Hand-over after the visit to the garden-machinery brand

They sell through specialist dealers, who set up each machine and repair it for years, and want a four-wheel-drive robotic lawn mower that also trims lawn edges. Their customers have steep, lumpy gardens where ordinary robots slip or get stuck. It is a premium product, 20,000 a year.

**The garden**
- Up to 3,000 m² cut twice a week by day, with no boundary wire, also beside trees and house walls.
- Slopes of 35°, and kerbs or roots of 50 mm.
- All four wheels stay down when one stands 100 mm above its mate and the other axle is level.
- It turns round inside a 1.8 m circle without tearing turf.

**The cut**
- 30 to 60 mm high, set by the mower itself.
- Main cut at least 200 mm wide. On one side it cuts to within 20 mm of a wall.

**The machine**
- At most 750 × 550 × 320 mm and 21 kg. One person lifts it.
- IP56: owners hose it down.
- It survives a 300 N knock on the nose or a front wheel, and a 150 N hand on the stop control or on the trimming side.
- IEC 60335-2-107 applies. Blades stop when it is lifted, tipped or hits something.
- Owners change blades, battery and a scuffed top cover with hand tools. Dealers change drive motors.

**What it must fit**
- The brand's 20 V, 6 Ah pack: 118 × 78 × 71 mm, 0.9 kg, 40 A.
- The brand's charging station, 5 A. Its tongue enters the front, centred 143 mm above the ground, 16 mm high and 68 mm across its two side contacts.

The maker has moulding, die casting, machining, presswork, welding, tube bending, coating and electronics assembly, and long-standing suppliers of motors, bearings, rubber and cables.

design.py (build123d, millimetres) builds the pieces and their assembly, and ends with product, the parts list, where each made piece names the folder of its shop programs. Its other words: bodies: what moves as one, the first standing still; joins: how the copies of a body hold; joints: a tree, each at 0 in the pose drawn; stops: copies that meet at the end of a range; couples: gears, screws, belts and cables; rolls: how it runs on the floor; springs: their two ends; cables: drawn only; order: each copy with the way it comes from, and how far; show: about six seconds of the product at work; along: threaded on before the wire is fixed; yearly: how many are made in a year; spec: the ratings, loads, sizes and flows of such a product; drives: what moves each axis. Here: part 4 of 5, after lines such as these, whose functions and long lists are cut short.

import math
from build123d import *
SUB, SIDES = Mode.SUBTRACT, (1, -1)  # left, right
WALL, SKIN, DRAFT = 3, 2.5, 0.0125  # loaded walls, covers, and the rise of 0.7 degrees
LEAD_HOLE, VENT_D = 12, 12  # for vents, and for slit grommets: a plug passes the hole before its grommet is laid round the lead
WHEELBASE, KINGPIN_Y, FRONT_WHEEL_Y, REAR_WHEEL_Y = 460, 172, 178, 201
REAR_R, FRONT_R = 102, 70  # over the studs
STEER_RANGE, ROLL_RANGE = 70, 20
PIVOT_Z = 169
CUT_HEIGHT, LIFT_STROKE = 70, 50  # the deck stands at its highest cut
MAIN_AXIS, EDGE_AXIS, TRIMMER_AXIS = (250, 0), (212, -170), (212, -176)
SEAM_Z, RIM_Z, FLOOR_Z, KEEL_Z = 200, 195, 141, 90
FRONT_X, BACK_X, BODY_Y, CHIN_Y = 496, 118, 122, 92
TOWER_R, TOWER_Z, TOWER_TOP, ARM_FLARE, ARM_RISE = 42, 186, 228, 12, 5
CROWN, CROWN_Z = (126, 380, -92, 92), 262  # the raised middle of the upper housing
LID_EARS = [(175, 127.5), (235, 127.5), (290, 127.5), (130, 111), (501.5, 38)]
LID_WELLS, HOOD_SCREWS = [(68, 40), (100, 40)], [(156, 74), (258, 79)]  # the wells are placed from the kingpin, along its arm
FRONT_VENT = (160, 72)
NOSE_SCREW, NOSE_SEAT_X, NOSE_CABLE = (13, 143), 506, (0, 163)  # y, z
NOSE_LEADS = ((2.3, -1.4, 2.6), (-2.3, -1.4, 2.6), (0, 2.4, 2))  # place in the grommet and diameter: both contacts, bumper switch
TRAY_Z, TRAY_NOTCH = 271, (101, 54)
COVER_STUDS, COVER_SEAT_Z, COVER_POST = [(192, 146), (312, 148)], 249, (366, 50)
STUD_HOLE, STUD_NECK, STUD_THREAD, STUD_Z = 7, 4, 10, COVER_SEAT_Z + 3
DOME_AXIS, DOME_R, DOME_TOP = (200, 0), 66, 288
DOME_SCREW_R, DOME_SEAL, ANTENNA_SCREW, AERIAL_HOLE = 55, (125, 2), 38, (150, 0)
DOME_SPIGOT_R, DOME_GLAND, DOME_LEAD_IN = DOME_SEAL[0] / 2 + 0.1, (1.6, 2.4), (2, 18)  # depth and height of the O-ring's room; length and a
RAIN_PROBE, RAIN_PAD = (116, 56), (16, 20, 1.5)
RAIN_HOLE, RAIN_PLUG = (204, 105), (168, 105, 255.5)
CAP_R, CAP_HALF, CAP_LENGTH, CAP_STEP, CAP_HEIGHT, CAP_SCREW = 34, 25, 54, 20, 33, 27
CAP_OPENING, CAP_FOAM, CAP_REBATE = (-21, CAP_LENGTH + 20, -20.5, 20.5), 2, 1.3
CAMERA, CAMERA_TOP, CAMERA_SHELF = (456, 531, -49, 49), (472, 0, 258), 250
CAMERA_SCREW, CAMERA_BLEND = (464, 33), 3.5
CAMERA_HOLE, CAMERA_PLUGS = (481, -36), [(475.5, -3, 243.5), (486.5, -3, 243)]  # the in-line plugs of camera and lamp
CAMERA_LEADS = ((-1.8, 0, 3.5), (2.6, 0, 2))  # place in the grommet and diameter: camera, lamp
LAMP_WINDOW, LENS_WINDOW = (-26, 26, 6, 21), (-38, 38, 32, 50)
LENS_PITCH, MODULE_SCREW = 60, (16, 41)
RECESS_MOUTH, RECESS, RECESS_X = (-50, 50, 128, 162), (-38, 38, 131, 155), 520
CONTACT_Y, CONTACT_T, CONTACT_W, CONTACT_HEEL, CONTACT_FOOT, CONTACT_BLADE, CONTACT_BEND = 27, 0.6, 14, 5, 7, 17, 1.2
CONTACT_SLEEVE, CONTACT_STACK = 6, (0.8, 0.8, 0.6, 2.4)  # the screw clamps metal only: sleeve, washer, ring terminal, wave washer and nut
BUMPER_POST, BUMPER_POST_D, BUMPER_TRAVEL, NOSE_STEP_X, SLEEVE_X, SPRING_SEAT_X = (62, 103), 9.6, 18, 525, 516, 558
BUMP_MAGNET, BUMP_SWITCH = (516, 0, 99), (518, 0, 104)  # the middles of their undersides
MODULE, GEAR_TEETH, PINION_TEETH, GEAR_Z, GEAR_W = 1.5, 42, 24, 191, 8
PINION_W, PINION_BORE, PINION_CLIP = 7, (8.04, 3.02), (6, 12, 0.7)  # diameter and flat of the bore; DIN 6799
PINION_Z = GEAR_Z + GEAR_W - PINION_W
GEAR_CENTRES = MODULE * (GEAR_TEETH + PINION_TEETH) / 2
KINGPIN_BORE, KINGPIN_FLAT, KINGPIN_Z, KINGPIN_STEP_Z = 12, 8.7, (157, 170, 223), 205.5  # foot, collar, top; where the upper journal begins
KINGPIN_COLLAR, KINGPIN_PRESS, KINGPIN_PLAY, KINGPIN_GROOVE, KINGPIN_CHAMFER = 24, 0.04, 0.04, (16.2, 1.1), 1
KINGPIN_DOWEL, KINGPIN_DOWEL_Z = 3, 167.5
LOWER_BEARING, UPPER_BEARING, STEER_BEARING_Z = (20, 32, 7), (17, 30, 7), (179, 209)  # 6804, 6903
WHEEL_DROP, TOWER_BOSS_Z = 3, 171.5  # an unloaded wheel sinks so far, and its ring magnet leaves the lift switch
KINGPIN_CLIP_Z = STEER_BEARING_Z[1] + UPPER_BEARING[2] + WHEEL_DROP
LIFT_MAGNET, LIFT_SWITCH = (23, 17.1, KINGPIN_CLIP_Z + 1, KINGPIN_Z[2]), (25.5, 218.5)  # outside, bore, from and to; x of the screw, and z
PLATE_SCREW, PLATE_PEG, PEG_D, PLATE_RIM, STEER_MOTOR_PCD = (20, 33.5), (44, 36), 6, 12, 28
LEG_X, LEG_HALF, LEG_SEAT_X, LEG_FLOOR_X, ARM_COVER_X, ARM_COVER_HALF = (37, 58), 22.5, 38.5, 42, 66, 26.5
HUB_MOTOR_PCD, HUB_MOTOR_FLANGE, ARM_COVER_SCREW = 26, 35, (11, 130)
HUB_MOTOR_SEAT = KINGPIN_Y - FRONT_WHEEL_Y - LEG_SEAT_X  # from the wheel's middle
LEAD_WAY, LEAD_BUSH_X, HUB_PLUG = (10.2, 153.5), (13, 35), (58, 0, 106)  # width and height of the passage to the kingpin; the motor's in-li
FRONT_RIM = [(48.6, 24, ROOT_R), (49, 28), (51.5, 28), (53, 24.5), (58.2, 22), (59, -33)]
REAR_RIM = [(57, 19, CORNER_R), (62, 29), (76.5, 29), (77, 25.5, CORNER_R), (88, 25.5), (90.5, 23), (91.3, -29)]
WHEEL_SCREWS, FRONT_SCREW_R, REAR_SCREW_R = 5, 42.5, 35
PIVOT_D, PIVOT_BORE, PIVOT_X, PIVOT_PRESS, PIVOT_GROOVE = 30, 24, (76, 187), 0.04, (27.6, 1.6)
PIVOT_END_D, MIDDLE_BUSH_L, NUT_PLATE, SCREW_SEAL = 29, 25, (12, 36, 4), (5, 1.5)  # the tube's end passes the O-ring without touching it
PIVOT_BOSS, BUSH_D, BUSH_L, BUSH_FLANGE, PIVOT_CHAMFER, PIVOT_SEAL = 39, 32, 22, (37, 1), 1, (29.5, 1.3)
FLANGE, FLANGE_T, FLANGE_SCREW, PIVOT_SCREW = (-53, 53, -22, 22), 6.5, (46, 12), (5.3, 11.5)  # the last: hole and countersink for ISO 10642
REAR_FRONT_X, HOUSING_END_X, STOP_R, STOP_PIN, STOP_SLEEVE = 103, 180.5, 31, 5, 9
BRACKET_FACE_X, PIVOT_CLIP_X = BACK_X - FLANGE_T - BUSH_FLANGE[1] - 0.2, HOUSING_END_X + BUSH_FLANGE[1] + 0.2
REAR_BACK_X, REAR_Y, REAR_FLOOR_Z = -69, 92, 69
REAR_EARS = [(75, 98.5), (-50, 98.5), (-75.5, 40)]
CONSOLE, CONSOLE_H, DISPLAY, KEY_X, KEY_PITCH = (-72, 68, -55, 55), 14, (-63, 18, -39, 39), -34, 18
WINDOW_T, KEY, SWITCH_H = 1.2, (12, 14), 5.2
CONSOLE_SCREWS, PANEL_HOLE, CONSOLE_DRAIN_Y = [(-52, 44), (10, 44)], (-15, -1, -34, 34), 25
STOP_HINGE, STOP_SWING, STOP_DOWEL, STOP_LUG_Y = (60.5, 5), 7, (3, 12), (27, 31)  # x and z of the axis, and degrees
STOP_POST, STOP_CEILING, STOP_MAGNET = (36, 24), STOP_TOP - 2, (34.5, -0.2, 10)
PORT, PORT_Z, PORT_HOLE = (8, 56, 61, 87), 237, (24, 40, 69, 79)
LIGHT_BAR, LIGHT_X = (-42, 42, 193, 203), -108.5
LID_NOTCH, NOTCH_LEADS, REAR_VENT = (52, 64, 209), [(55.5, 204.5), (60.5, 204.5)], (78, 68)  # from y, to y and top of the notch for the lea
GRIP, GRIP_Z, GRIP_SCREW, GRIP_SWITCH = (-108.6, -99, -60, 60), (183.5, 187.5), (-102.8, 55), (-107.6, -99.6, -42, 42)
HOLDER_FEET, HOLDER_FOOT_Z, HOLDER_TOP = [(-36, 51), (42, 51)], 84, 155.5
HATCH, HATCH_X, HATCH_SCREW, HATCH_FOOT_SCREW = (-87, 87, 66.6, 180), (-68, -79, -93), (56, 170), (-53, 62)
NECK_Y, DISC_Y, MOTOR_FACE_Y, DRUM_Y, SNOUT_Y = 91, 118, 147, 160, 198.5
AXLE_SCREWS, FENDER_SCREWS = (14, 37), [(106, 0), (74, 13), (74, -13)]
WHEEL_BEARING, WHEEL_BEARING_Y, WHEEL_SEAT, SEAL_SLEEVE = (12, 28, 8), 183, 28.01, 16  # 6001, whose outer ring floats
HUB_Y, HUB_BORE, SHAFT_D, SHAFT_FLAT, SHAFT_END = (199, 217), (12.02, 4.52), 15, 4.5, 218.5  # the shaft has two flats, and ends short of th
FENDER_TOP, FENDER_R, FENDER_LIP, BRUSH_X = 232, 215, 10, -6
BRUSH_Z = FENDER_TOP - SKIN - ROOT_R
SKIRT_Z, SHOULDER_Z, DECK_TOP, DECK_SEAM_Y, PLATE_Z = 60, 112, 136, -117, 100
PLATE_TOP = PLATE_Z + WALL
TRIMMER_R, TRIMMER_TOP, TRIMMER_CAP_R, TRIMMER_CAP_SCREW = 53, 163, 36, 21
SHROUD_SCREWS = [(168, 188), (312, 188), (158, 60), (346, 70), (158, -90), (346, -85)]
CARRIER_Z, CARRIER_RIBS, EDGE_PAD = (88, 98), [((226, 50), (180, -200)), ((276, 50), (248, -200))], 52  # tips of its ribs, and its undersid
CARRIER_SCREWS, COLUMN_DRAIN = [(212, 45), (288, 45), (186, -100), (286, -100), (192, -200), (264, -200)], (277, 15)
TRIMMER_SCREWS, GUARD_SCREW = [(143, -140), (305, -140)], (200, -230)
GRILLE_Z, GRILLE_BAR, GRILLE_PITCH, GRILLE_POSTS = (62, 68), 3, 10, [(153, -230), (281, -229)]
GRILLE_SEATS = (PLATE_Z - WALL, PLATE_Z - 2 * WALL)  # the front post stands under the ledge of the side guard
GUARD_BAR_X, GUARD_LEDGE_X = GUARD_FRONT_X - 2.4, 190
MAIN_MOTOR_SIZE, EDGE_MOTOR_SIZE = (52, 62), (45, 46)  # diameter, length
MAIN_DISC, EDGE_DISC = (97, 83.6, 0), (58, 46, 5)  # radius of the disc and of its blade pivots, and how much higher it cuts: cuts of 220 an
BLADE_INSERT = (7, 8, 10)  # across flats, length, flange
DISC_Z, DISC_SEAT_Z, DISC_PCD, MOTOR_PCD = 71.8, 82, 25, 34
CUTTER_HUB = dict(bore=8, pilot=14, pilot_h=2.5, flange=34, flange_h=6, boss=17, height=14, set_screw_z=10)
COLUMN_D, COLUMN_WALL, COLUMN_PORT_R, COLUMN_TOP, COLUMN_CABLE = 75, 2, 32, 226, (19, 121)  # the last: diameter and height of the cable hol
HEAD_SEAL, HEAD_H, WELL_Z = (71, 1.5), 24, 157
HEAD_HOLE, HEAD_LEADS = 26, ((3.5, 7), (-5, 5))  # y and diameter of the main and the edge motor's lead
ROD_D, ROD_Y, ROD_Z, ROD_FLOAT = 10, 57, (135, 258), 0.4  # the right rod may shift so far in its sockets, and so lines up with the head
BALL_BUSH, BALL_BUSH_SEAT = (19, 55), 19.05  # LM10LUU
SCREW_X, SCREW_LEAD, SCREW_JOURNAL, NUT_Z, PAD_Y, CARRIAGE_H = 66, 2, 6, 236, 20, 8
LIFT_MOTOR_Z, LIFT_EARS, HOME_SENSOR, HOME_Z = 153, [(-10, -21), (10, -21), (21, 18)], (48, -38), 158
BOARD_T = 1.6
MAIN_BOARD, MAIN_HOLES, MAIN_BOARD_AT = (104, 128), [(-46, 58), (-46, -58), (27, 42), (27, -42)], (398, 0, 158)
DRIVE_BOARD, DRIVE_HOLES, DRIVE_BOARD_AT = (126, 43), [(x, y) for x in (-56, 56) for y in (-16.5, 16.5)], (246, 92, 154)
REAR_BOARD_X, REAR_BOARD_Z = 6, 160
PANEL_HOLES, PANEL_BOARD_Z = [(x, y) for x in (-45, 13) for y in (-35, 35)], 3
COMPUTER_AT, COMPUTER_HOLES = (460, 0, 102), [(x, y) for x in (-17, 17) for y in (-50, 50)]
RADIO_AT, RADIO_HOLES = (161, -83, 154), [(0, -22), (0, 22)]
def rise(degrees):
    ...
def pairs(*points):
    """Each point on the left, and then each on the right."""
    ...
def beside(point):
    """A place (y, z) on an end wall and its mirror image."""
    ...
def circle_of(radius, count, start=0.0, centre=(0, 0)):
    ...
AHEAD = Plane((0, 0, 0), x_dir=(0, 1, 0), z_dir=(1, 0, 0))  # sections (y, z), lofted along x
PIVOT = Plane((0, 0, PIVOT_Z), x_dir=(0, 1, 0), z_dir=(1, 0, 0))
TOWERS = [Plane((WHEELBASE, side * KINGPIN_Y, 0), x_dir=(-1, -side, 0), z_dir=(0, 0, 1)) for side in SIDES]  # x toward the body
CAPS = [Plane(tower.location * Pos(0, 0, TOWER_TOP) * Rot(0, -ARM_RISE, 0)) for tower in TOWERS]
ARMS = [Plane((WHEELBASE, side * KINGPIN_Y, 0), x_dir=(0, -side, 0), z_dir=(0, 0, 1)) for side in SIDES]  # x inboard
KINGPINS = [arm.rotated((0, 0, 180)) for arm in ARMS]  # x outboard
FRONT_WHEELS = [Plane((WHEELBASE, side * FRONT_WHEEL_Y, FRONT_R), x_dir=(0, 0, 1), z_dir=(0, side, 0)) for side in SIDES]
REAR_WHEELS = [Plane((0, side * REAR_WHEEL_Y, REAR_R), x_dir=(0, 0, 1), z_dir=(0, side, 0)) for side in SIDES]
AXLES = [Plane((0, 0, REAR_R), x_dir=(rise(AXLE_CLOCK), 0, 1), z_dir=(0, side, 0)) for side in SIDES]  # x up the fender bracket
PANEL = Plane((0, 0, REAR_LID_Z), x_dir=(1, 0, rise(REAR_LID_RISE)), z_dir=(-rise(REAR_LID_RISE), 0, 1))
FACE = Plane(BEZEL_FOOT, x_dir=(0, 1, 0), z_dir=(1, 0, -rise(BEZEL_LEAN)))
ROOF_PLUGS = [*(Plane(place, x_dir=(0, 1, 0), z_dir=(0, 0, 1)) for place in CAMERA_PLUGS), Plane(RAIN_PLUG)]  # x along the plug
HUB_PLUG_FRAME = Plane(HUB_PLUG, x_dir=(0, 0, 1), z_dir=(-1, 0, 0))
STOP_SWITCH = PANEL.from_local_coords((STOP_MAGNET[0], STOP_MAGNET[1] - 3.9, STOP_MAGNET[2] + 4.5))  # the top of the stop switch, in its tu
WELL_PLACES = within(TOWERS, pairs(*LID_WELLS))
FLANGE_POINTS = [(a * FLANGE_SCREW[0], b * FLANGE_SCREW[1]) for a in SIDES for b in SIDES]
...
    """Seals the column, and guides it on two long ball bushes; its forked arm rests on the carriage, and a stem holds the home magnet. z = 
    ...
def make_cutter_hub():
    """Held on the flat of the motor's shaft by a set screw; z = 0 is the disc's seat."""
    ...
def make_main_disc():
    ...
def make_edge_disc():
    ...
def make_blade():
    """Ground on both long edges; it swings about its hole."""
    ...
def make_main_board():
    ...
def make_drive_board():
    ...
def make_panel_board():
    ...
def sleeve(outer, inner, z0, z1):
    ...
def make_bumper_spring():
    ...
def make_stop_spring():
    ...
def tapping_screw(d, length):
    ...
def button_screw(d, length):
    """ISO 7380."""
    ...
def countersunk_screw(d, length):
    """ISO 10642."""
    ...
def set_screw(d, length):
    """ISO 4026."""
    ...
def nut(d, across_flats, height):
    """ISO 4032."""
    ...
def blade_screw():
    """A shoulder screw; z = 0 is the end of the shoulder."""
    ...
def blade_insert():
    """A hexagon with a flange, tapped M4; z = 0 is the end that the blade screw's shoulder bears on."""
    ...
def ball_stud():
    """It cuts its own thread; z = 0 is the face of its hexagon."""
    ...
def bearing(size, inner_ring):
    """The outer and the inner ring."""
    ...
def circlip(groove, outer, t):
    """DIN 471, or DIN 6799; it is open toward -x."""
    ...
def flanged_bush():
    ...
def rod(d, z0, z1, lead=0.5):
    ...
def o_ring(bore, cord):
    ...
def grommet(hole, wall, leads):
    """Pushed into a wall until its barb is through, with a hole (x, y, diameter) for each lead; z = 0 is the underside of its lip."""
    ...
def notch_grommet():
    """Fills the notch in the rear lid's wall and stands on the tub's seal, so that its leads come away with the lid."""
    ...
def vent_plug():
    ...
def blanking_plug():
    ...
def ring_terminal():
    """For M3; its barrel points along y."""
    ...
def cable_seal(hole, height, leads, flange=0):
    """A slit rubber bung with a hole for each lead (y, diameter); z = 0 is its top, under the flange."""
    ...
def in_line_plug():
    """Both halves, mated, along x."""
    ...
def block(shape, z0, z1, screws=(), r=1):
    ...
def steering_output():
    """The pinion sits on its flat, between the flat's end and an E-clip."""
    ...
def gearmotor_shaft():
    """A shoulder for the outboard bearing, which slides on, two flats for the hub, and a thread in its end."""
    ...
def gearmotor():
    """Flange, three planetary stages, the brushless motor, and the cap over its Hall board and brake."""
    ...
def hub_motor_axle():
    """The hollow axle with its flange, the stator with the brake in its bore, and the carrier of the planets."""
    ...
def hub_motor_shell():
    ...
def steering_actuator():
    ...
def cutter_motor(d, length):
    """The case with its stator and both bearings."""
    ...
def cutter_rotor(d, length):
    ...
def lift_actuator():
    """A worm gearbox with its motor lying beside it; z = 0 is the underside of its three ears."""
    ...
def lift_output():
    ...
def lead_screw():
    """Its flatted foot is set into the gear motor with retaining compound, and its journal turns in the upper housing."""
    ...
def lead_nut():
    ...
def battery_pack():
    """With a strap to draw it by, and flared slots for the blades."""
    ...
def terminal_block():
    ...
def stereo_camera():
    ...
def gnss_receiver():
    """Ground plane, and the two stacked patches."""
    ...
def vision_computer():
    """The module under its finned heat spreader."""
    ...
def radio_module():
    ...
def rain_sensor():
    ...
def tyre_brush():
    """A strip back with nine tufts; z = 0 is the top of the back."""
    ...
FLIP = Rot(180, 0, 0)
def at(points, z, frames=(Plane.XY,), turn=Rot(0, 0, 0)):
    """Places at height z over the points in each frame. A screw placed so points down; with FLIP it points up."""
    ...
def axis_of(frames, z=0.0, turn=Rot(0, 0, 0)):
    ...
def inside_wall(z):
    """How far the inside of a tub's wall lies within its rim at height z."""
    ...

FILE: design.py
def roof_z(x, y):
    """The height of the upper housing's sloping roof."""
    return TOWER_TOP + (WHEELBASE - x + KINGPIN_Y - abs(y)) * rise(ARM_RISE) / math.sqrt(2)


def plane(x, y, z=0.0, turn=0.0):
    return Plane(Pos(x, y, z) * Rot(0, 0, turn))


STEER_SEATS = [Plane(tower.location * Pos(GEAR_CENTRES, 0, 0)) for tower in TOWERS]
STEER_MOTORS = [Plane(seat.location * Rot(0, 0, (180 - 90 * side) / PINION_TEETH)) for seat, side in zip(STEER_SEATS, SIDES)]  # in mesh with the gear
LEGS = [Plane(arm.location * AHEAD.location) for arm in ARMS]
HUBS = [Plane((0, 0, REAR_R), x_dir=(0, 0, 1), z_dir=(0, side, 0)) for side in SIDES]
CUTTERS = [plane(*MAIN_AXIS, turn=90), plane(*EDGE_AXIS, turn=-90)]  # x toward the set screw
BLADES = [Plane(cutter.location * Rot(0, 0, turn) * Pos(pivot, 0, lift)) for cutter, (_, pivot, lift) in zip(CUTTERS, (MAIN_DISC, EDGE_DISC)) for turn in (0, 180)]
LIFT, LIFT_DRIVE = plane(*MAIN_AXIS, COLUMN_TOP), plane(MAIN_AXIS[0] + SCREW_X, 0, LIFT_MOTOR_Z)
CONTACTS = [Plane((RECESS_X, side * CONTACT_Y, NOSE_SCREW[1]), x_dir=(0, side, 0), z_dir=(1, 0, 0)) for side in SIDES]
WASHER_X, RING_X, WAVE_X, NUT_X = (RECESS_X - SKIN - sum(CONTACT_STACK[:k]) for k in (1, 2, 3, 4))
DRIVE_BOARDS = [Pos(DRIVE_BOARD_AT), Pos(DRIVE_BOARD_AT[0], -DRIVE_BOARD_AT[1], DRIVE_BOARD_AT[2]) * Rot(0, 0, 180), Pos(REAR_BOARD_X, 0, REAR_BOARD_Z)]
NUT_PLATES = [Plane((x + way * inside_wall(PIVOT_Z), side * FLANGE_SCREW[0], PIVOT_Z), x_dir=(0, 1, 0), z_dir=(way, 0, DRAFT)) for x, way in ((BACK_X, 1), (REAR_FRONT_X, -1)) for side in SIDES]
HERE = Pos(0, 0, 0)

if __name__ == "__main__":
    screw_13, screw_16, screw_19 = (tapping_screw(3.9, length) for length in (13, 16, 19))
    small_8, small_9, small_13 = (tapping_screw(2.9, length) for length in (8, 9.5, 13))
    m4_8, m4_10, m4_12, m5_12, m5_16 = (button_screw(*size) for size in ((4, 8), (4, 10), (4, 12), (5, 12), (5, 16)))
    lower_outer, lower_inner = bearing(LOWER_BEARING, 23.8)
    upper_outer, upper_inner = bearing(UPPER_BEARING, 21.2)
    wheel_outer, wheel_inner = bearing(WHEEL_BEARING, 17.1)
    magnet, flat_switch, flange_screw = rod(6, 0, 3, 0.2), block((-13, 5, -4, 4), 0, 3, [(0, 0)]), countersunk_screw(5, 20)

    def each(piece, places):
        return [place * piece for place in places]

    assembly = Compound(children=[
        HERE * make_front_tub(),  # Front tub-1
        HERE * make_front_seal(),  # Front seal-1
        HERE * make_upper_housing(),  # Upper housing-1
        *each(screw_16, at(pairs(*LID_EARS), SEAM_Z + 4)),  # Housing screw
        *each(screw_19, [well * Pos(0, 0, SEAM_Z + WALL + 4) for well in WELL_PLACES]),  # Well screw
        *each(blanking_plug(), [well * Pos(0, 0, roof_z(well.position.X, well.position.Y) + 0.5) for well in WELL_PLACES]),  # Well plug
        *each(make_tower_cap(), axis_of(CAPS)),  # Tower cap
        *each(make_tower_gasket(), axis_of(CAPS, -CAP_REBATE)),  # Tower gasket
        *each(small_13, at(pairs((0, CAP_SCREW)), -WALL - CAP_REBATE, CAPS, FLIP)),  # Tower cap screw
        HERE * make_hood(),  # Hood-1
        *each(screw_13, at(pairs(*HOOD_SCREWS), CROWN_Z + SKIN)),  # Hood screw
        HERE * make_top_cover(),  # Top cover-1
        *each(ball_stud(), at(pairs(*COVER_STUDS), STUD_Z, turn=FLIP)),  # Cover stud
        *each(grommet(STUD_HOLE, SKIN, [(0, 0, STUD_NECK)]), at(pairs(*COVER_STUDS), COVER_SEAT_Z)),  # Stud grommet
        Pos(*DOME_AXIS, CROWN_Z) * make_antenna_dome(),  # Antenna dome-1
        Pos(*DOME_AXIS, CROWN_Z + DOME_LEAD_IN[0] + DOME_SEAL[1] / 2) * o_ring(*DOME_SEAL),  # Dome seal-1
        *each(small_13, at(DOME_POINTS, CROWN_Z - WALL, turn=FLIP)),  # Dome screw
        Pos(*DOME_AXIS, CROWN_Z) * gnss_receiver(),  # GNSS receiver-1
        *each(small_9, at(ANTENNA_POINTS, CROWN_Z + 2)),  # Receiver screw
        Pos(*RAIN_PROBE, TRAY_Z + RAIN_PAD[2]) * rain_sensor(),  # Rain sensor-1
        AHEAD.location * Pos(*NOSE_CABLE, FRONT_X - 3.3) * grommet(LEAD_HOLE, WALL, NOSE_LEADS),  # Nose grommet-1
        Pos(*CAMERA_HOLE, roof_z(*CAMERA_HOLE) + 0.1) * grommet(LEAD_HOLE, WALL + 0.5, CAMERA_LEADS),  # Camera grommet-1
        Pos(*AERIAL_HOLE, CROWN_Z) * grommet(LEAD_HOLE, WALL, [(0, 0, 7)]),  # Aerial grommet-1

        Pos(*RAIN_HOLE, roof_z(*RAIN_HOLE) + 0.1) * grommet(LEAD_HOLE, WALL + 0.5, [(0, 0, 2)]),  # Rain grommet-1
        *each(in_line_plug(), axis_of(ROOF_PLUGS)),  # Roof plug
        *each(vent_plug(), at([FRONT_VENT], FLOOR_Z + WALL) + at([REAR_VENT], REAR_FLOOR_Z + WALL)),  # Vent plug
        HERE * make_camera_hood(),  # Camera hood-1
        *each(small_13, at(pairs(CAMERA_SCREW), CAMERA_SHELF)),  # Camera hood screw
        FACE.location * make_camera_bezel(),  # Camera bezel-1
        FACE.location * block([v + 0.1 * way for v, way in zip(LENS_WINDOW, SIDES * 2)], -1.1, 0, r=4),  # Camera glass-1
        FACE.location * stereo_camera(),  # Stereo camera-1
        *each(small_13, at(beside(MODULE_SCREW), -16, [FACE], FLIP)),  # Camera screw
        FACE.location * make_lamp_lens(),  # Lamp lens-1
        FACE.location * block(LAMP_WINDOW, -SKIN - 4.2, -SKIN - 1.2),  # Headlamp-1
        HERE * make_nose(),  # Nose-1
        *each(screw_16, at(beside(NOSE_SCREW), NOSE_SEAT_X + SKIN, [AHEAD])),  # Nose screw
        *each(make_charging_contact(), axis_of(CONTACTS)),  # Charging contact
        *each(button_screw(3, 10), axis_of(CONTACTS, CONTACT_T)),  # Contact screw
        *each(sleeve(CONTACT_SLEEVE, 3.2, -SKIN, 0), axis_of(CONTACTS)),  # Contact sleeve
        *each(sleeve(9, 3.2, 0, CONTACT_STACK[0]), at(CONTACT_POINTS, WASHER_X, [AHEAD])),  # Contact washer
        *each(ring_terminal(), at(CONTACT_POINTS, RING_X, [AHEAD])),  # Ring terminal
        *each(sleeve(7, 3.2, 0, 0.5), at(CONTACT_POINTS, WAVE_X + 0.05, [AHEAD])),  # Contact wave washer
        *each(nut(3, 5.5, CONTACT_STACK[3]), at(CONTACT_POINTS, NUT_X, [AHEAD])),  # Contact nut
        HERE * make_bumper(),  # Bumper-1
        *each(make_bumper_spring(), at(beside(BUMPER_POST), NOSE_STEP_X, [AHEAD])),  # Bumper spring
        *each(sleeve(15, 5.3, -1.2, 0), at(beside(BUMPER_POST), SLEEVE_X, [AHEAD])),  # Bumper washer
        *each(tapping_screw(4.8, 16), at(beside(BUMPER_POST), SLEEVE_X - 1.2, [AHEAD], FLIP)),  # Bumper screw
        Pos(BUMP_MAGNET) * magnet,  # Magnet-1
        LIFT.location * Pos(*HOME_SENSOR, -12) * magnet,  # Magnet-2
        PANEL.location * Pos(STOP_MAGNET) * Rot(-90, 0, 0) * magnet,  # Magnet-3
        Pos(BUMP_SWITCH) * block((-4, 4, -7, 7), 0, 3),  # Bumper switch-1
        Pos(STOP_SWITCH) * block((-4, 4, -1.5, 1.5), -14, 0, r=0.5),  # Stop switch-1
        Pos(*HOME_SCREW, HOME_Z) * flat_switch,  # Home switch-1
        Pos(*HOME_SCREW, HOME_Z + 3) * small_9,  # Home switch screw-1
        Pos(MAIN_BOARD_AT) * make_main_board(),  # Main board-1
        *each(small_9, at(MAIN_POINTS, MAIN_BOARD_AT[2] + BOARD_T)),  # Main board screw
        *each(make_drive_board(), DRIVE_BOARDS),  # Drive board
        *each(small_9, at(DRIVE_POINTS, DRIVE_BOARD_AT[2] + BOARD_T)),  # Drive board screw
        *each(tapping_screw(2.9, 6.5), at(REAR_DRIVE_POINTS, REAR_BOARD_Z + BOARD_T)),  # Rear board screw
        Pos(COMPUTER_AT) * vision_computer(),  # Vision computer-1
        Pos(RADIO_AT) * radio_module(),  # Radio module-1
        *each(small_9, at(COMPUTER_POINTS, COMPUTER_AT[2] + 2) + at(RADIO_POINTS, RADIO_AT[2] + 2)),  # Module screw
        *each(lower_outer, axis_of(TOWERS, STEER_BEARING_Z[0])),  # Lower bearing outer
        *each(lower_inner, axis_of(TOWERS, STEER_BEARING_Z[0])),  # Lower bearing inner
        *each(upper_outer, axis_of(TOWERS, STEER_BEARING_Z[1])),  # Upper bearing outer
        *each(upper_inner, axis_of(TOWERS, STEER_BEARING_Z[1])),  # Upper bearing inner
        *each(sleeve(LOWER_BEARING[1], KINGPIN_COLLAR, -4, 0), axis_of(TOWERS, STEER_BEARING_Z[0] - WHEEL_DROP)),  # Kingpin seal
        *each(make_kingpin(), axis_of(KINGPINS)),  # Kingpin
        *each(rod(KINGPIN_DOWEL, 0, 8, 0.3), at([(KINGPIN_BORE / 2 + 1.5, 0)], KINGPIN_DOWEL_Z, KINGPINS, Rot(0, 90, 0))),  # Kingpin dowel
        *each(circlip(KINGPIN_GROOVE[0], 20.8, 1), axis_of(KINGPINS, KINGPIN_CLIP_Z)),  # Kingpin circlip
        *each(sleeve(*LIFT_MAGNET), axis_of(KINGPINS)),  # Ring magnet
        *each(cable_seal(KINGPIN_BORE, 6, [(0, 5)], 21), axis_of(KINGPINS, KINGPIN_Z[2])),  # Kingpin bung
        *each(make_steering_gear(), axis_of(KINGPINS)),  # Steering gear
        *each(make_steering_plate(), axis_of(TOWERS)),  # Steering plate
        *each(screw_13, at(pairs(PLATE_SCREW), SEAM_Z + WALL, TOWERS)),  # Steering plate screw
        *each(flat_switch, at([(LIFT_SWITCH[0], 0)], LIFT_SWITCH[1], TOWERS)),  # Lift switch
        *each(button_screw(3, 8), at([(LIFT_SWITCH[0], 0)], LIFT_SWITCH[1] + 3, TOWERS)),  # Lift switch screw
        *each(steering_actuator(), axis_of(STEER_SEATS, SEAM_Z + WALL)),  # Steering actuator
        *each(steering_output(), axis_of(STEER_MOTORS)),  # Steering output
        *each(countersunk_screw(3, 8), at(STEER_MOTOR_POINTS, SEAM_Z, STEER_SEATS, FLIP)),  # Actuator screw
        *each(make_steering_pinion(), axis_of(STEER_MOTORS, PINION_Z)),  # Steering pinion
        *each(circlip(*PINION_CLIP), axis_of(STEER_MOTORS, PINION_Z - PINION_CLIP[2] - 0.075)),  # Pinion clip
        *each(make_wheel_arm(), axis_of(ARMS)),  # Wheel arm
        *each(sleeve(LEAD_WAY[0] + 0.6, 5, *LEAD_BUSH_X), at([(0, LEAD_WAY[1])], 0, LEGS)),  # Lead bush
        *each(make_arm_cover(), axis_of(ARMS)),  # Arm cover
        *each(in_line_plug(), [arm.location * HUB_PLUG_FRAME.location for arm in ARMS]),  # Hub motor plug
        *each(small_13, at(beside(ARM_COVER_SCREW), LEG_X[0] + 0.14, LEGS, FLIP)),  # Arm cover screw
        *each(hub_motor_axle(), axis_of(FRONT_WHEELS)),  # Hub motor axle
        *each(hub_motor_shell(), axis_of(FRONT_WHEELS)),  # Hub motor shell
        *each(m4_12, at(HUB_MOTOR_POINTS, LEG_FLOOR_X, LEGS)),  # Hub motor screw
        *each(make_front_rim(), axis_of(FRONT_WHEELS)),  # Front rim
        *each(make_front_tyre(), axis_of(FRONT_WHEELS)),  # Front tyre
        *each(make_front_cap(), axis_of(FRONT_WHEELS, FRONT_RIM[0][1])),  # Front cap
        *each(m4_12, at(circle_of(FRONT_SCREW_R, WHEEL_SCREWS), FRONT_RIM[0][1] + SKIN, FRONT_WHEELS)),  # Front wheel screw
        PIVOT.location * make_pivot_housing(),  # Pivot housing-1
        *each(flanged_bush(), axis_of([PIVOT], BACK_X - FLANGE_T) + axis_of([PIVOT], HOUSING_END_X, FLIP)),  # Pivot bush
        PIVOT.location * Pos(0, 0, HOUSING_END_X + BUSH_FLANGE[1] - BUSH_L) * sleeve(BUSH_D + 0.06, PIVOT_D + 0.04, -MIDDLE_BUSH_L, 0),  # Middle bush-1
        PIVOT.location * Pos(0, 0, BACK_X - FLANGE_T - BUSH_FLANGE[1] + BUSH_L + 1) * o_ring(*PIVOT_SEAL),  # Pivot seal-1
        *each(make_pivot_gasket(), axis_of([PIVOT], BACK_X) + axis_of([PIVOT], REAR_FRONT_X, FLIP)),  # Pivot gasket
        *each(o_ring(*SCREW_SEAL), at(FLANGE_POINTS, BACK_X + 0.4 * SCREW_SEAL[1], [PIVOT]) + at(FLANGE_POINTS, REAR_FRONT_X - 0.4 * SCREW_SEAL[1], [PIVOT])),  # Screw seal
        *each(make_nut_plate(), axis_of(NUT_PLATES)),  # Nut plate
        *each(flange_screw, at(FLANGE_POINTS, BACK_X - FLANGE_T, [PIVOT], FLIP)),  # Pivot housing screw
        PIVOT.location * make_pivot_bracket(),  # Pivot bracket-1
        *each(flange_screw, at(FLANGE_POINTS, BRACKET_FACE_X, [PIVOT])),  # Pivot bracket screw
        PIVOT.location * make_pivot_tube(),  # Pivot tube-1
        PIVOT.location * Pos(0, 0, PIVOT_CLIP_X) * circlip(PIVOT_GROOVE[0], 35, 1.5),  # Pivot circlip-1
        *each(rod(STOP_PIN, 0, 14, 0.3), at(circle_of(STOP_R, 2), REAR_FRONT_X + 0.5, [PIVOT])),  # Stop pin
        *each(sleeve(STOP_SLEEVE, STOP_PIN - 0.2, 0, 8), at(circle_of(STOP_R, 2), BRACKET_FACE_X, [PIVOT])),  # Stop buffer
        HERE * make_rear_tub(),  # Rear tub-1
        HERE * make_rear_seal(),  # Rear seal-1
        HERE * make_rear_lid(),  # Rear lid-1
        *each(screw_13, at(pairs(*REAR_EARS), RIM_Z, turn=FLIP)),  # Rear lid screw
        HERE * notch_grommet(),  # Notch grommet-1
        HERE * make_grip_bar(),  # Grip bar-1
        HERE * block(GRIP_SWITCH, GRIP_Z[0] - 2, GRIP_Z[0]),  # Grip switch-1
        *each(screw_16, at(pairs(GRIP_SCREW), GRIP_Z[0], turn=FLIP)),  # Grip screw
        PANEL.location * make_console(),  # Console-1
        PANEL.location * make_console_gasket(),  # Console gasket-1
        *each(small_13, at(pairs(*CONSOLE_SCREWS), -WALL, [PANEL], FLIP)),  # Console screw
        PANEL.location * Pos(0, 0, CONSOLE_H - WINDOW_T) * make_display_window(),  # Display window-1
        PANEL.location * Pos(0, 0, CONSOLE_H - WINDOW_T) * make_keypad(),  # Keypad-1
        PANEL.location * Pos(0, 0, PANEL_BOARD_Z) * make_panel_board(),  # Panel board-1
        *each(small_8, at(PANEL_HOLES, PANEL_BOARD_Z, [PANEL], FLIP)),  # Panel board screw
        PANEL.location * make_stop_button(),  # Stop button-1
        *each(rod(STOP_DOWEL[0], 0, STOP_DOWEL[1], 0.3), [PANEL.location * Pos(STOP_HINGE[0], side * STOP_LUG_Y[0], STOP_HINGE[1]) * Rot(-90 * side, 0, 0) for side in SIDES]),  # Button dowel
        *each(make_stop_spring(), at(pairs(STOP_POST), 0, [PANEL])),  # Stop spring
        HERE * make_port_flap(),  # Port flap-1
        HERE * block([v - 2 * way for v, way in zip(PORT_HOLE, SIDES * 2)], PORT_Z - WALL - 12, PORT_Z - WALL),  # USB socket-1
        HERE * make_light_bar(),  # Light bar-1
        AHEAD.location * block(LIGHT_BAR, LIGHT_X + 1.2, LIGHT_X + 3.7),  # Light strip-1
        HERE * make_battery_holder(),  # Battery holder-1
        *each(screw_13, at(pairs(*HOLDER_FEET), HOLDER_FOOT_Z + WALL)),  # Holder screw
        HERE * terminal_block(),  # Terminal block-1
        *each(small_9, at(TERMINAL_SCREWS, HOLDER_TOP)),  # Terminal screw
        HERE * battery_pack(),  # Battery-1
        HERE * make_battery_hatch(),  # Battery hatch-1
        AHEAD.location * Pos(0, 0, HATCH_X[0]) * make_hatch_gasket(),  # Hatch gasket-1
        *each(screw_13, at(beside(HATCH_SCREW), HATCH_X[1] - SKIN, [AHEAD], FLIP) + at(pairs(HATCH_FOOT_SCREW), HATCH[2] + 0.1, turn=FLIP)),  # Hatch screw
        *each(make_axle_housing(), axis_of(AXLES)),  # Axle housing
        *each(make_axle_gasket(), axis_of(AXLES, NECK_Y, FLIP)),  # Axle gasket
        *each(screw_16, at(AXLE_POINTS, DISC_Y + WALL, AXLES)),  # Axle housing screw
        *each(gearmotor(), axis_of(AXLES)),  # Gearmotor
        *each(gearmotor_shaft(), axis_of(HUBS)),  # Gearmotor shaft
        *each(m4_12, at(GEARMOTOR_POINTS, MOTOR_FACE_Y + WALL + 2, AXLES)),  # Gearmotor screw
        *each(wheel_outer, axis_of(HUBS, WHEEL_BEARING_Y)),  # Wheel bearing outer
        *each(wheel_inner, axis_of(HUBS, WHEEL_BEARING_Y)),  # Wheel bearing inner
        *each(sleeve(SEAL_SLEEVE, WHEEL_BEARING[0], WHEEL_BEARING_Y + WHEEL_BEARING[2], HUB_Y[0]), axis_of(HUBS)),  # Seal sleeve
        *each(sleeve(WHEEL_BEARING[1] + 0.2, SEAL_SLEEVE, -7, 0), axis_of(HUBS, SNOUT_Y)),  # Axle seal
        *each(make_wheel_shield(), axis_of(AXLES)),  # Wheel shield
        *each(make_wheel_hub(), axis_of(HUBS)),  # Wheel hub
        *each(sleeve(15, 5.3, 0, 2), axis_of(HUBS, HUB_Y[1] + 2.5)),  # Hub washer
        *each(m5_12, axis_of(HUBS, HUB_Y[1] + 4.5)),  # Hub screw
        *each(make_rear_rim(), axis_of(REAR_WHEELS)),  # Rear rim
        *each(make_rear_tyre(), axis_of(REAR_WHEELS)),  # Rear tyre
        *each(make_rear_cap(), axis_of(REAR_WHEELS, REAR_RIM[0][1])),  # Rear cap
        *each(m5_16, at(circle_of(REAR_SCREW_R, WHEEL_SCREWS), REAR_RIM[0][1] + SKIN, REAR_WHEELS)),  # Rear wheel screw
        HERE * make_left_fender(),  # Left fender-1
        HERE * make_right_fender(),  # Right fender-1
        *each(screw_13, at(FENDER_SCREWS, DISC_Y, AXLES, FLIP)),  # Fender screw
        *each(tyre_brush(), at(pairs((BRUSH_X, REAR_WHEEL_Y - 2)), BRUSH_Z)),  # Tyre brush
        *each(rod(ROD_D, *ROD_Z), at(ROD_POINTS, 0)),  # Guide rod
        Pos(*MAIN_AXIS) * sleeve(COLUMN_D + 8, COLUMN_D - 0.3, FLOOR_Z + 4, FLOOR_Z + 11),  # Column seal-1
        LIFT_DRIVE.location * lift_actuator(),  # Lift actuator-1
        LIFT_DRIVE.location * lift_output(),  # Lift output-1
        *each(small_9, at(LIFT_EAR_POINTS, LIFT_MOTOR_Z + 2.5)),  # Lift actuator screw
        LIFT_DRIVE.location * lead_screw(),  # Lead screw-1
        Pos(MAIN_AXIS[0] + SCREW_X, 0, NUT_Z) * lead_nut(),  # Lead nut-1
        *each(small_9, at(NUT_SCREWS, NUT_Z + 3.5 - COLUMN_TOP, [LIFT])),  # Lead nut screw
        LIFT.location * make_lift_carriage(),  # Lift carriage-1
        LIFT.location * make_column_head(),  # Column head-1
        *each(sleeve(BALL_BUSH[0], ROD_D + 0.02, -BALL_BUSH[1], 0), at(ROD_PLACES, HEAD_H, [LIFT])),  # Ball bush
        LIFT.location * Pos(0, 0, 6) * cable_seal(HEAD_HOLE, 6, HEAD_LEADS),  # Column bung-1
        LIFT.location * Pos(0, 0, 0.58) * o_ring(*HEAD_SEAL),  # Head seal-1
        Pos(MAIN_AXIS[0], -COLUMN_D / 2 + 0.2, COLUMN_CABLE[1]) * Rot(90, 0, 0) * grommet(COLUMN_CABLE[0], COLUMN_WALL + 0.7, [(0, 0, 15)]),  # Column grommet-1
        Pos(*MAIN_AXIS, PLATE_TOP) * make_lift_column(),  # Lift column-1
        *each(screw_16, at(PORT_POINTS, WALL, [LIFT]) + at(PORT_POINTS, CARRIER_Z[1], [plane(*MAIN_AXIS)], FLIP)),  # Column screw
        HERE * make_motor_carrier(),  # Motor carrier-1
        *each(screw_13, at(CARRIER_SCREWS, CARRIER_Z[1], turn=FLIP)),  # Carrier screw
        HERE * make_deck_plate(),  # Deck plate-1
        HERE * make_deck_shroud(),  # Deck shroud-1
        HERE * make_trimmer_housing(),  # Trimmer housing-1
        *each(screw_16, at(SHROUD_SCREWS + TRIMMER_SCREWS, PLATE_Z, turn=FLIP)),  # Deck screw
        Pos(*TRIMMER_AXIS, TRIMMER_TOP) * Rot(0, 0, 45) * make_trimmer_cap(),  # Trimmer cap-1
        *each(small_9, at(TRIMMER_CAP_POINTS, TRIMMER_TOP - WALL, turn=FLIP)),  # Trimmer cap screw
        HERE * make_side_guard(),  # Side guard-1

        *each(screw_16, [place * Pos(0, 0, GUARD_BAR_X + WALL - 0.02) for place in GUARD_LUG_PLACES] + at([GUARD_SCREW], PLATE_Z - WALL, turn=FLIP)),  # Guard screw
        HERE * make_finger_guard(),  # Finger guard-1
        *each(screw_19, [Pos(*post, seat) * FLIP for post, seat in zip(GRILLE_POSTS, GRILLE_SEATS)]),  # Finger guard screw
        Pos(*MAIN_AXIS, PLATE_TOP) * cutter_motor(*MAIN_MOTOR_SIZE),  # Main motor-1
        Pos(*EDGE_AXIS, PLATE_TOP) * cutter_motor(*EDGE_MOTOR_SIZE),  # Edge motor-1
        CUTTERS[0].location * cutter_rotor(*MAIN_MOTOR_SIZE),  # Main motor shaft-1
        CUTTERS[1].location * cutter_rotor(*EDGE_MOTOR_SIZE),  # Edge motor shaft-1
        *each(m4_10, at(CUTTER_POINTS, CARRIER_Z[1], CUTTERS, FLIP)),  # Cutter motor screw
        *each(make_cutter_hub(), axis_of(CUTTERS, DISC_SEAT_Z)),  # Cutter hub
        *each(set_screw(4, 5), at([(8.3, 0)], DISC_SEAT_Z + CUTTER_HUB["set_screw_z"], CUTTERS, Rot(0, 90, 0))),  # Set screw
        CUTTERS[0].location * Pos(0, 0, DISC_SEAT_Z) * make_main_disc(),  # Main disc-1
        CUTTERS[1].location * Pos(0, 0, DISC_SEAT_Z) * make_edge_disc(),  # Edge disc-1
        *each(m4_8, at(DISC_POINTS, DISC_SEAT_Z - WALL, CUTTERS, FLIP)),  # Disc screw
        *each(blade_insert(), axis_of(BLADES, DISC_Z)),  # Blade insert
        *each(make_blade(), axis_of(BLADES, CUT_HEIGHT)),  # Blade
        *each(blade_screw(), axis_of(BLADES, DISC_Z, FLIP)),  # Blade screw
    ])


# ================================================================ The product

DARK, GREY, BLACK, RED = "#353638 plastic", "#4b4c4f plastic", "#1e1f21 plastic", "#d0202e plastic"
UP, DOWN, FORE, AFT = (0, 0, 1), (0, 0, -1), (1, 0, 0), (-1, 0, 0)
HANDS = (("left", 1, 1), ("right", 2, -1))  # name, number of the copy, side


def made(material, finish, *names, **words):
    return {name: {"folder": name.lower().replace(" ", "_"), "material": material, "finish": finish, **words} for name in names}


def bought(what, *names, **words):
    return {name: {"bought": what, **words} for name in names}


def tapped(d, pitch, points, z0, z1):
    return [{"male": False, "d": d, "pitch": pitch, "from": [x, y, z0], "to": [x, y, z1]} for x, y in points]


def copies(name, count, group=1):
    """The names of count copies; group 2 is the next count of them."""
    return [f"{name}-{(group - 1) * count + k + 1}" for k in range(count)]


def one(k, *names):
    return [f"{name}-{k}" for name in names]


def put(names, way=None, travel=60):
    return {"put": [names] if isinstance(names, str) else names, **({"from": list(way), "travel": travel} if way else {})}


def group(name, way, travel, *steps):
    return [{"group": name, "steps": list(steps)}, put("@" + name, way, travel)]


def back(way):
    return tuple(-v for v in way)


GEARMOTOR = "brushless motor 18 V 40 W with Hall sensors, spring brake 0.15 N m and 60:1 planetary gearhead"
HUB_MOTOR = "geared brushless hub motor 18 V 30 W 12:1 with Hall sensors and spring brake with economiser, holding 4.2 N m at the wheel"
STEER_MOTOR = "servo motor 18 V 12 W with 100:1 planetary gearhead and absolute magnetic encoder"
LIFT_MOTOR = "worm gear motor 18 V 3 W 120 rpm with pulse encoder"
MAIN_MOTOR, EDGE_MOTOR = (f"brushless motor 18 V {size} with Hall sensors and thermistor, sealed" for size in ("90 W 2800 rpm", "35 W 3500 rpm"))
METAL, EPDM = dict(material="steel", finish="steel"), dict(material="rubber EPDM", finish="black rubber")

# Machine screws come with a patch of threadlocker. The tyres are a grade of TPE that bonds to PP.
# The switches of stop button, bumper and front wheels conduct only while their magnet stands before them, so that a lost magnet or a broken lead stops the mower.
# There the magnets give 45 mT or more; when one has moved away, under 15. The ring on a kingpin sinks past its switch, and shows it the other pole.
HALL = "unipolar Hall switch 5 V, open drain, on from 30 mT and off under 22"
pieces = {
    **made("PP-GF30", DARK, "Front tub", "Rear tub", "Deck plate", "Deck shroud", "Trimmer housing", "Front rim", "Rear rim", "Wheel shield", "Finger guard"),
    **made("ASA", DARK, "Upper housing", "Hood", "Rear lid", "Console", "Nose", "Bumper", "Camera hood", "Arm cover", "Battery hatch", "Left fender", "Right fender", "Front cap", "Rear cap", "Grip bar"),
    **made("ASA", GREY, "Tower cap", "Antenna dome"),
    **made("ASA", BLACK, "Camera bezel", "Trimmer cap"),
    **made("ASA", "#f4f4f2 plastic", "Top cover"),
    **made("ASA", RED, "Stop button"),
    **made("ABS V0", BLACK, "Battery holder"),
    **made("PP", RED, "Side guard"),
    **made("PA6-GF30", DARK, "Steering gear", "Main disc", "Edge disc"),
    **made("PA6", "#e8e6dc plastic", "Lift carriage"),
    **made("PC", "#ffffff plastic", "Lamp lens"),
    **made("PC", "#1ea8f0 plastic", "Light bar"),
    **made("PC", "#141c28 plastic", "Display window"),
    **made("TPE", RED, "Front tyre", "Rear tyre"),
    **made("TPE", DARK, "Port flap"),
    **made("TPE", "#2a2f36 plastic", "Keypad"),
    **made("foam", "black rubber", "Front seal", "Rear seal", "Pivot gasket", "Axle gasket", "Hatch gasket", "Tower gasket", "Console gasket"),
    **made("aluminium A380", "#353638 paint", "Wheel arm", "Axle housing"),
    **made("aluminium A380", "aluminium", "Pivot housing", "Pivot bracket", "Wheel hub", "Steering plate", "Column head", "Motor carrier"),
    **made("mild steel S235", "zinc steel", "Nut plate"),
    **made("aluminium 6061-T6", "aluminium", "Cutter hub"),
    **made("aluminium 6063-T6", "aluminium", "Lift column"),
    **made("stainless steel 303", "stainless steel", "Kingpin", "Pivot tube"),
    **made("sintered steel", "steel", "Steering pinion"),
    **made("stainless steel 420", "stainless steel", "Blade"),
    **made("phosphor bronze", "nickel", "Charging contact"),
    **made("stainless steel 304", "stainless steel", "Bumper spring", "Stop spring"),
    **made("FR4", "green", "Main board", "Drive board", "Panel board"),
    **bought("TAPPING 4.8x16", "Bumper screw"),
    **bought("TAPPING 3.9x19", "Well screw", "Finger guard screw"),
    **bought("TAPPING 3.9x16", "Housing screw", "Nose screw", "Axle housing screw", "Column screw", "Deck screw", "Guard screw", "Grip screw"),
    **bought("TAPPING 3.9x13", "Hood screw", "Carrier screw", "Steering plate screw", "Rear lid screw", "Holder screw", "Hatch screw"),
    **bought("TAPPING 3.9x13", "Fender screw", finish="blackened steel"),
    **bought("TAPPING 2.9x13", "Tower cap screw", "Dome screw", "Camera screw", "Arm cover screw", "Console screw"),
    **bought("TAPPING 2.9x13", "Camera hood screw", finish="blackened steel"),
    **bought("TAPPING 2.9x9.5", "Receiver screw", "Main board screw", "Drive board screw", "Module screw", "Terminal screw", "Lift actuator screw", "Home switch screw", "Lead nut screw", "Trimmer cap screw"),
    **bought("TAPPING 2.9x8", "Panel board screw"),
    **bought("TAPPING 2.9x6.5", "Rear board screw"),
    **bought("ISO7380 M3x8", "Lift switch screw"),
    **bought("ISO7380 M3x10", "Contact screw"),
    **bought("ISO7380 M4x8", "Disc screw"),
    **bought("ISO7380 M4x10", "Cutter motor screw"),
    **bought("ISO7380 M4x12", "Hub motor screw", "Gearmotor screw"),
    **bought("ISO7380 M4x12", "Front wheel screw", finish="blackened steel"),
    **bought("ISO7380 M5x12", "Hub screw"),
    **bought("ISO7380 M5x16", "Rear wheel screw", finish="blackened steel"),
    **bought("ISO10642 M3x8", "Actuator screw"),
    **bought("ISO10642 M5x20", "Pivot housing screw", "Pivot bracket screw"),
    **bought("ISO4026 M4x5", "Set screw"),
    **bought("ISO4032 M3", "Contact nut"),
    **bought("DIN137 M3", "Contact wave washer"),
    **bought("DIN6799 6", "Pinion clip"),
    **bought("ISO2338 3x8", "Kingpin dowel"),
    **bought("ISO2338 3x12", "Button dowel"),
    **bought("ISO2338 5x14", "Stop pin"),
    **bought("MAGNET 6x3", "Magnet"),
    **bought("ORING 125x2", "Dome seal"),
    **bought("ORING 71x1.5", "Head seal"),
    **bought("ORING 29.5x1.3", "Pivot seal"),
    **bought("ORING 5x1.5", "Screw seal"),
    **bought("BEARING 6804", "Lower bearing outer", "Lower bearing inner"),
    **bought("BEARING 6903", "Upper bearing outer", "Upper bearing inner"),
    **bought("BEARING 6001", "Wheel bearing outer", "Wheel bearing inner"),
    **bought("large washer DIN 9021 3.2 x 9", "Contact washer", material="stainless steel 304", finish="stainless steel", grams=0.3),
    **bought("large washer DIN 9021 5.3 x 15", "Bumper washer", **METAL, grams=1.5),
    **bought("heavy washer DIN 7349 5.3 x 15 x 2", "Hub washer", **METAL, grams=2.4),
    **bought("spacer sleeve 3.2 x 6 x 2.5", "Contact sleeve", material="brass", finish="nickel", grams=0.4),
    **bought("ground inner ring IR 12 x 16 x 8", "Seal sleeve", material="stainless steel 420", finish="stainless steel", grams=5.5),
    **bought("flanged hexagon insert M4, 7 across flats x 8", "Blade insert", material="brass", finish="brass", grams=2.6, threads=tapped(4, 0.7, [(0, 0)], 0, BLADE_INSERT[1] + 1)),
    **bought("ball stud 5.6 with thread-forming shank 3.9 x 10", "Cover stud", **METAL, grams=2.6, threads=[{"male": True, "d": 3.9, "pitch": -1.755, "from": [0, 0, 0], "to": [0, 0, -STUD_THREAD]}]),
    **bought("ring magnet 23 x 17.1 x 3, axial", "Ring magnet", material="steel", finish="nickel", grams=4.2),
    **bought("ring terminal M3 for 1.5 mm2", "Ring terminal", material="copper", finish="tin", grams=0.6),
    **bought("circlip DIN 471 17 x 1", "Kingpin circlip", material="spring steel", finish="blackened steel", flexible=True, grams=0.8),
    **bought("circlip DIN 471 29 x 1.5", "Pivot circlip", material="spring steel", finish="blackened steel", flexible=True, grams=3.3),
    **bought("shoulder screw M4, shoulder 6 x 1.8", "Blade screw", **METAL, grams=2, threads=[{"male": True, "d": 4, "pitch": 0.7, "from": [0, 0, 0], "to": [0, 0, -7]}]),
    **bought("shaft seal 24 x 32 x 4", "Kingpin seal", material="rubber NBR", finish="black rubber", grams=2),
    **bought("shaft seal 16 x 28 x 7", "Axle seal", material="rubber NBR", finish="black rubber", grams=5),
    **bought("wiper seal 75 x 83 x 7 with PTFE-coated lip, drag under 8 N", "Column seal", material="rubber NBR", finish="black rubber", grams=9),
    **bought("slit sealing grommet for a 12 mm hole, three leads", "Nose grommet", **EPDM, grams=0.8),
    **bought("slit sealing grommet for a 12 mm hole, two leads", "Camera grommet", **EPDM, grams=0.8),
    **bought("slit sealing grommet for a 12 mm hole, one lead", "Rain grommet", **EPDM, grams=0.8),
    **bought("slit sealing grommet for a 12 x 9 notch, two leads", "Notch grommet", **EPDM, grams=0.9),
    **bought("open grommet for a 7 mm hole", "Stud grommet", **EPDM, grams=0.3),
    **bought("open slit grommet for a 12 mm hole", "Aerial grommet", **EPDM, grams=0.6),
    **bought("open slit grommet for a 19 mm hole", "Column grommet", **EPDM, grams=0.8),
    **bought("slit cable sleeve 5 x 10.8 x 22", "Lead bush", **EPDM, grams=1.8),
    **bought("blanking plug for a 9.5 mm hole", "Well plug", material="rubber EPDM", finish=DARK, grams=0.9),
    **bought("push-in ePTFE vent for a 12 mm hole", "Vent plug", **EPDM, grams=1.2),
    **bought("slit cable sealing insert 12 with flange, one hole 5", "Kingpin bung", **EPDM, grams=1.3),
    **bought("slit cable sealing insert 26, holes 7 and 5", "Column bung", **EPDM, grams=3.5),
    **bought("rubber sleeve 5 x 9 x 8", "Stop buffer", material="rubber NBR", finish="black rubber", grams=0.5),
    **bought("keyed in-line cable connector, plug and socket, 9 poles, 10 A, IP67", "Hub motor plug", material="TPE", finish="black rubber", grams=5),
    **bought("keyed in-line cable connector, plug and socket, 2 to 5 poles, IP67", "Roof plug", material="TPE", finish="black rubber", grams=4),
    **bought("flanged plain bush 30 x 32 x 22, flange 37 x 1", "Pivot bush", material="acetal (POM)", finish="grey plastic", grams=3.5),
    **bought("plain bush 30 x 32 x 25", "Middle bush", material="acetal (POM)", finish="grey plastic", grams=3.4),
    **bought("linear ball bush LM10LUU, 10 x 19 x 55", "Ball bush", **METAL, grams=62),
    **bought("hardened and ground guide rod 10 h6 x 123", "Guide rod", material="stainless steel 420", finish="stainless steel", grams=75),
    **bought("nylon strip brush 46 x 25", "Tyre brush", material="PA6", finish=BLACK, grams=4),
    **bought("cover glass 76 x 18 x 1.1", "Camera glass", material="glass", finish="clear", grams=4),
    **bought(GEARMOTOR, "Gearmotor", **METAL, grams=970, threads=tapped(4, 0.7, GEARMOTOR_POINTS, MOTOR_FACE_Y, MOTOR_FACE_Y - 8)),
    **bought(GEARMOTOR, "Gearmotor shaft", **METAL, grams=100, threads=tapped(5, 0.8, [(0, 0)], SHAFT_END, SHAFT_END - 14)),
    **bought(HUB_MOTOR, "Hub motor axle", **METAL, grams=700, threads=tapped(4, 0.7, circle_of(HUB_MOTOR_PCD / 2, 4, 45), HUB_MOTOR_SEAT, HUB_MOTOR_SEAT + 10)),
    **bought(HUB_MOTOR, "Hub motor shell", material="aluminium", finish="aluminium", grams=480, threads=tapped(4, 0.7, circle_of(FRONT_SCREW_R, WHEEL_SCREWS), 21, 12)),
    **bought(STEER_MOTOR, "Steering actuator", **METAL, grams=280, threads=tapped(3, 0.5, STEER_MOTOR_POINTS, 0, 6)),
    **bought(STEER_MOTOR, "Steering output", **METAL, grams=8),
    **bought(LIFT_MOTOR, "Lift actuator", **METAL, grams=160),
    **bought(LIFT_MOTOR, "Lift output", **METAL, grams=18),
    **bought("lead screw Tr8 x 2 with flange nut", "Lead screw", **METAL, grams=31),
    **bought("lead screw Tr8 x 2 with flange nut", "Lead nut", material="brass", finish="brass", grams=17),
    **bought(MAIN_MOTOR, "Main motor", **METAL, grams=470, threads=tapped(4, 0.7, CUTTER_POINTS, 0, 7)),
    **bought(MAIN_MOTOR, "Main motor shaft", **METAL, grams=170),
    **bought(EDGE_MOTOR, "Edge motor", **METAL, grams=260, threads=tapped(4, 0.7, CUTTER_POINTS, 0, 7)),
    **bought(EDGE_MOTOR, "Edge motor shaft", **METAL, grams=90),
    **bought("lithium-ion battery pack 20 V 6 Ah, 5S2P, 40 A, with protection board, fuse, thermistor and pull strap", "Battery", material="ABS", finish=BLACK, grams=900),
    **bought("battery terminal block, 4 blades, 45 A", "Terminal block", material="PBT-GF30", finish=BLACK, grams=16),
    **bought("stereo camera module 5 V 1 W, IP67", "Stereo camera", material="aluminium", finish=BLACK, grams=32),
    **bought("vision computer module 5 V 6 W with heat spreader", "Vision computer", material="aluminium", finish="aluminium", grams=150),
    **bought("RTK GNSS receiver with patch antenna 5 V 0.5 W", "GNSS receiver", material="ceramic", finish="#c9c2b0 plastic", grams=115),
    **bought("4G and Wi-Fi radio module 5 V 2 W", "Radio module", material="FR4", finish="steel", grams=18),
    **bought("LED lamp module 5 V 2 W, IP67", "Headlamp", material="aluminium", finish="aluminium", grams=6),
    **bought("LED strip, blue, 5 V 0.5 W, IP67", "Light strip", material="FR4", finish="white plastic", grams=3),
    **bought(f"{HALL}, potted 14 x 8 x 3", "Bumper switch", material="ABS", finish=BLACK, grams=1),
    **bought(f"two-channel {HALL}, potted 14 x 8 x 3", "Stop switch", material="ABS", finish=BLACK, grams=1),
    **bought(f"{HALL}, potted 18 x 8 x 3 with screw hole", "Home switch", "Lift switch", material="ABS", finish=BLACK, grams=1),
    **bought("ribbon switch 84 x 8 x 2 with end resistor 8k2, IP67", "Grip switch", material="PVC", finish=BLACK, grams=2),
    **bought("rain sensor 5 V with two probes", "Rain sensor", material="ABS", finish="steel", grams=3),
    **bought("USB-A socket 5 V, potted", "USB socket", material="ABS", finish=BLACK, grams=6),
}

bodies = {
    "front body": [],
    "rear body": [
        *one(1, "Rear tub", "Rear seal", "Rear lid", "Console", "Console gasket", "Stop switch", "Display window", "Keypad", "Panel board", "Port flap", "USB socket", "Light bar", "Light strip", "Battery holder", "Terminal block", "Battery",
             "Battery hatch", "Hatch gasket", "Left fender", "Right fender", "Pivot bracket", "Pivot tube", "Pivot circlip", "Notch grommet", "Grip bar", "Grip switch"),
        "Pivot gasket-2", "Vent plug-2", "Drive board-3", *copies("Screw seal", 4, 2), *copies("Nut plate", 2, 2),
        *(name for piece in ("Stop pin", "Stop buffer", "Stop spring", "Grip screw", "Terminal screw", "Axle housing", "Axle gasket", "Gearmotor", "Wheel bearing outer", "Axle seal", "Wheel shield", "Tyre brush") for name in copies(piece, 2)),
        *(name for piece in ("Pivot bracket screw", "Console screw", "Panel board screw", "Rear board screw", "Holder screw", "Hatch screw") for name in copies(piece, 4)),
        *copies("Rear lid screw", 6), *copies("Fender screw", 6), *copies("Axle housing screw", 8), *copies("Gearmotor screw", 8)],
    "stop button": ["Stop button-1", "Magnet-3", *copies("Button dowel", 2)],
    "bumper": ["Bumper-1", "Magnet-1", *copies("Bumper washer", 2), *copies("Bumper screw", 2)],
    "lift screw": ["Lift output-1", "Lead screw-1"],
    "carriage": ["Lift carriage-1", "Lead nut-1", *copies("Lead nut screw", 2)],
    "deck": [*one(1, "Motor carrier", "Deck plate", "Deck shroud", "Trimmer housing", "Trimmer cap", "Side guard", "Finger guard", "Lift column", "Column head", "Column bung", "Column grommet", "Head seal", "Main motor", "Edge motor"),
             "Magnet-2", *copies("Ball bush", 2), *copies("Column screw", 6), *copies("Carrier screw", 6), *copies("Deck screw", 8), *copies("Trimmer cap screw", 2), *copies("Guard screw", 3), *copies("Finger guard screw", 2),
             *copies("Cutter motor screw", 8)],
}
joints = [
    {"name": "articulation", "type": "hinge", "on": "front body", "moves": "rear body", "at": [BACK_X, 0, PIVOT_Z], "axis": FORE, "range": [-ROLL_RANGE, ROLL_RANGE], "holds_by": "load", "lifted": True},
    {"name": "lift", "type": "slide", "on": "front body", "moves": "carriage", "at": [MAIN_AXIS[0] + SCREW_X, 0, COLUMN_TOP], "axis": UP, "range": [-LIFT_STROKE, 0]},
    {"name": "float", "type": "slide", "on": "carriage", "moves": "deck", "at": [*MAIN_AXIS, COLUMN_TOP], "axis": UP, "range": [0, LIFT_STROKE], "after": {"lift": -LIFT_STROKE}, "holds_by": "load"},
    {"name": "lift screw", "type": "hinge", "on": "front body", "moves": "lift screw", "at": tuple(LIFT_DRIVE.origin), "axis": UP},
    {"name": "bump", "type": "slide", "on": "front body", "moves": "bumper", "at": [NOSE_STEP_X, 0, BUMPER_POST[1]], "axis": AFT, "range": [0, BUMPER_TRAVEL]},
    {"name": "stop", "type": "hinge", "on": "rear body", "moves": "stop button", "at": tuple(PANEL.from_local_coords((STOP_HINGE[0], 0, STOP_HINGE[1]))), "axis": [0, -1, 0], "range": [0, STOP_SWING]},
]
stops = [
    *({"joint": "articulation", "at": side * ROLL_RANGE, "between": ["Stop buffer-1", "Pivot housing-1"]} for side in SIDES),
    {"joint": "lift", "at": -LIFT_STROKE, "between": ["Lift carriage-1", "Lift actuator-1"]}, {"joint": "lift", "at": 0, "between": ["Ball bush-1", "Upper housing-1"]},
    {"joint": "float", "at": 0, "between": ["Column head-1", "Lift carriage-1"]}, {"joint": "float", "at": LIFT_STROKE, "between": ["Ball bush-1", "Upper housing-1"]},
    {"joint": "bump", "at": 0, "between": ["Bumper washer-1", "Nose-1"]}, {"joint": "bump", "at": BUMPER_TRAVEL, "between": ["Bumper-1", "Nose-1"]},
    {"joint": "stop", "at": 0, "between": ["Stop button-1", "Console-1"]}, {"joint": "stop", "at": STOP_SWING, "between": ["Stop button-1", "Rear lid-1"]},
]
drives = [{"joint": "lift", "by": ["Lift actuator-1", "Lift output-1"], "rated": 100, "peak": 200, "speed": 4}]
couples = [{"follows": "lift screw", "drive": "lift", "ratio": -360 / SCREW_LEAD, "between": ["Lead screw-1", "Lead nut-1"], "unit": True}]
joins = [
    ["Camera bezel-1", "Camera hood-1", "glue"], ["Camera glass-1", "Camera bezel-1", "glue"], ["Lamp lens-1", "Camera bezel-1", "glue"], ["Headlamp-1", "Lamp lens-1", "glue"],
    ["Rain sensor-1", "Hood-1", "glue"], ["Bumper switch-1", "Nose-1", "glue"], ["Stop switch-1", "Rear lid-1", "glue"], ["Magnet-1", "Bumper-1", "glue"], ["Magnet-2", "Column head-1", "glue"],
    ["Magnet-3", "Stop button-1", "glue"], ["Display window-1", "Console-1", "glue"], ["Light bar-1", "Rear lid-1", "glue"], ["Light strip-1", "Light bar-1", "glue"], ["USB socket-1", "Rear lid-1", "glue"],
    ["Port flap-1", "Rear lid-1", "snap"], ["Hatch gasket-1", "Battery hatch-1", "glue"], ["Tyre brush-1", "Left fender-1", "glue"], ["Tyre brush-2", "Right fender-1", "glue"],
    ["Pivot tube-1", "Pivot bracket-1", "press"], ["Column seal-1", "Front tub-1", "press"], ["Lead screw-1", "Lift output-1", "glue"], ["Console gasket-1", "Rear lid-1", "glue"],
    ["Keypad-1", "Display window-1", "glue"], ["Column bung-1", "Column head-1", "press"], ["Grip switch-1", "Grip bar-1", "glue"], ["Guide rod-1", "Front tub-1", "press"],
    ["Nose grommet-1", "Front tub-1", "snap"], ["Camera grommet-1", "Upper housing-1", "snap"], ["Aerial grommet-1", "Upper housing-1", "snap"], ["Rain grommet-1", "Upper housing-1", "snap"],
    ["Column grommet-1", "Lift column-1", "snap"], ["Vent plug-1", "Front tub-1", "snap"], ["Vent plug-2", "Rear tub-1", "snap"],
    ["Middle bush-1", "Pivot housing-1", "press"],
    *([plug, "Upper housing-1", "press"] for plug in copies("Well plug", 8)), *([plug, "Upper housing-1", "clamp"] for plug in copies("Roof plug", 3)),
    *([grommet_copy, other, "snap"] for grommet_copy, stud in zip(copies("Stud grommet", 4), copies("Cover stud", 4)) for other in ("Hood-1", stud)),
    *([f"Blade insert-{k + 1}", disc, "press"] for k, disc in enumerate(2 * ["Main disc-1"] + 2 * ["Edge disc-1"])),
]
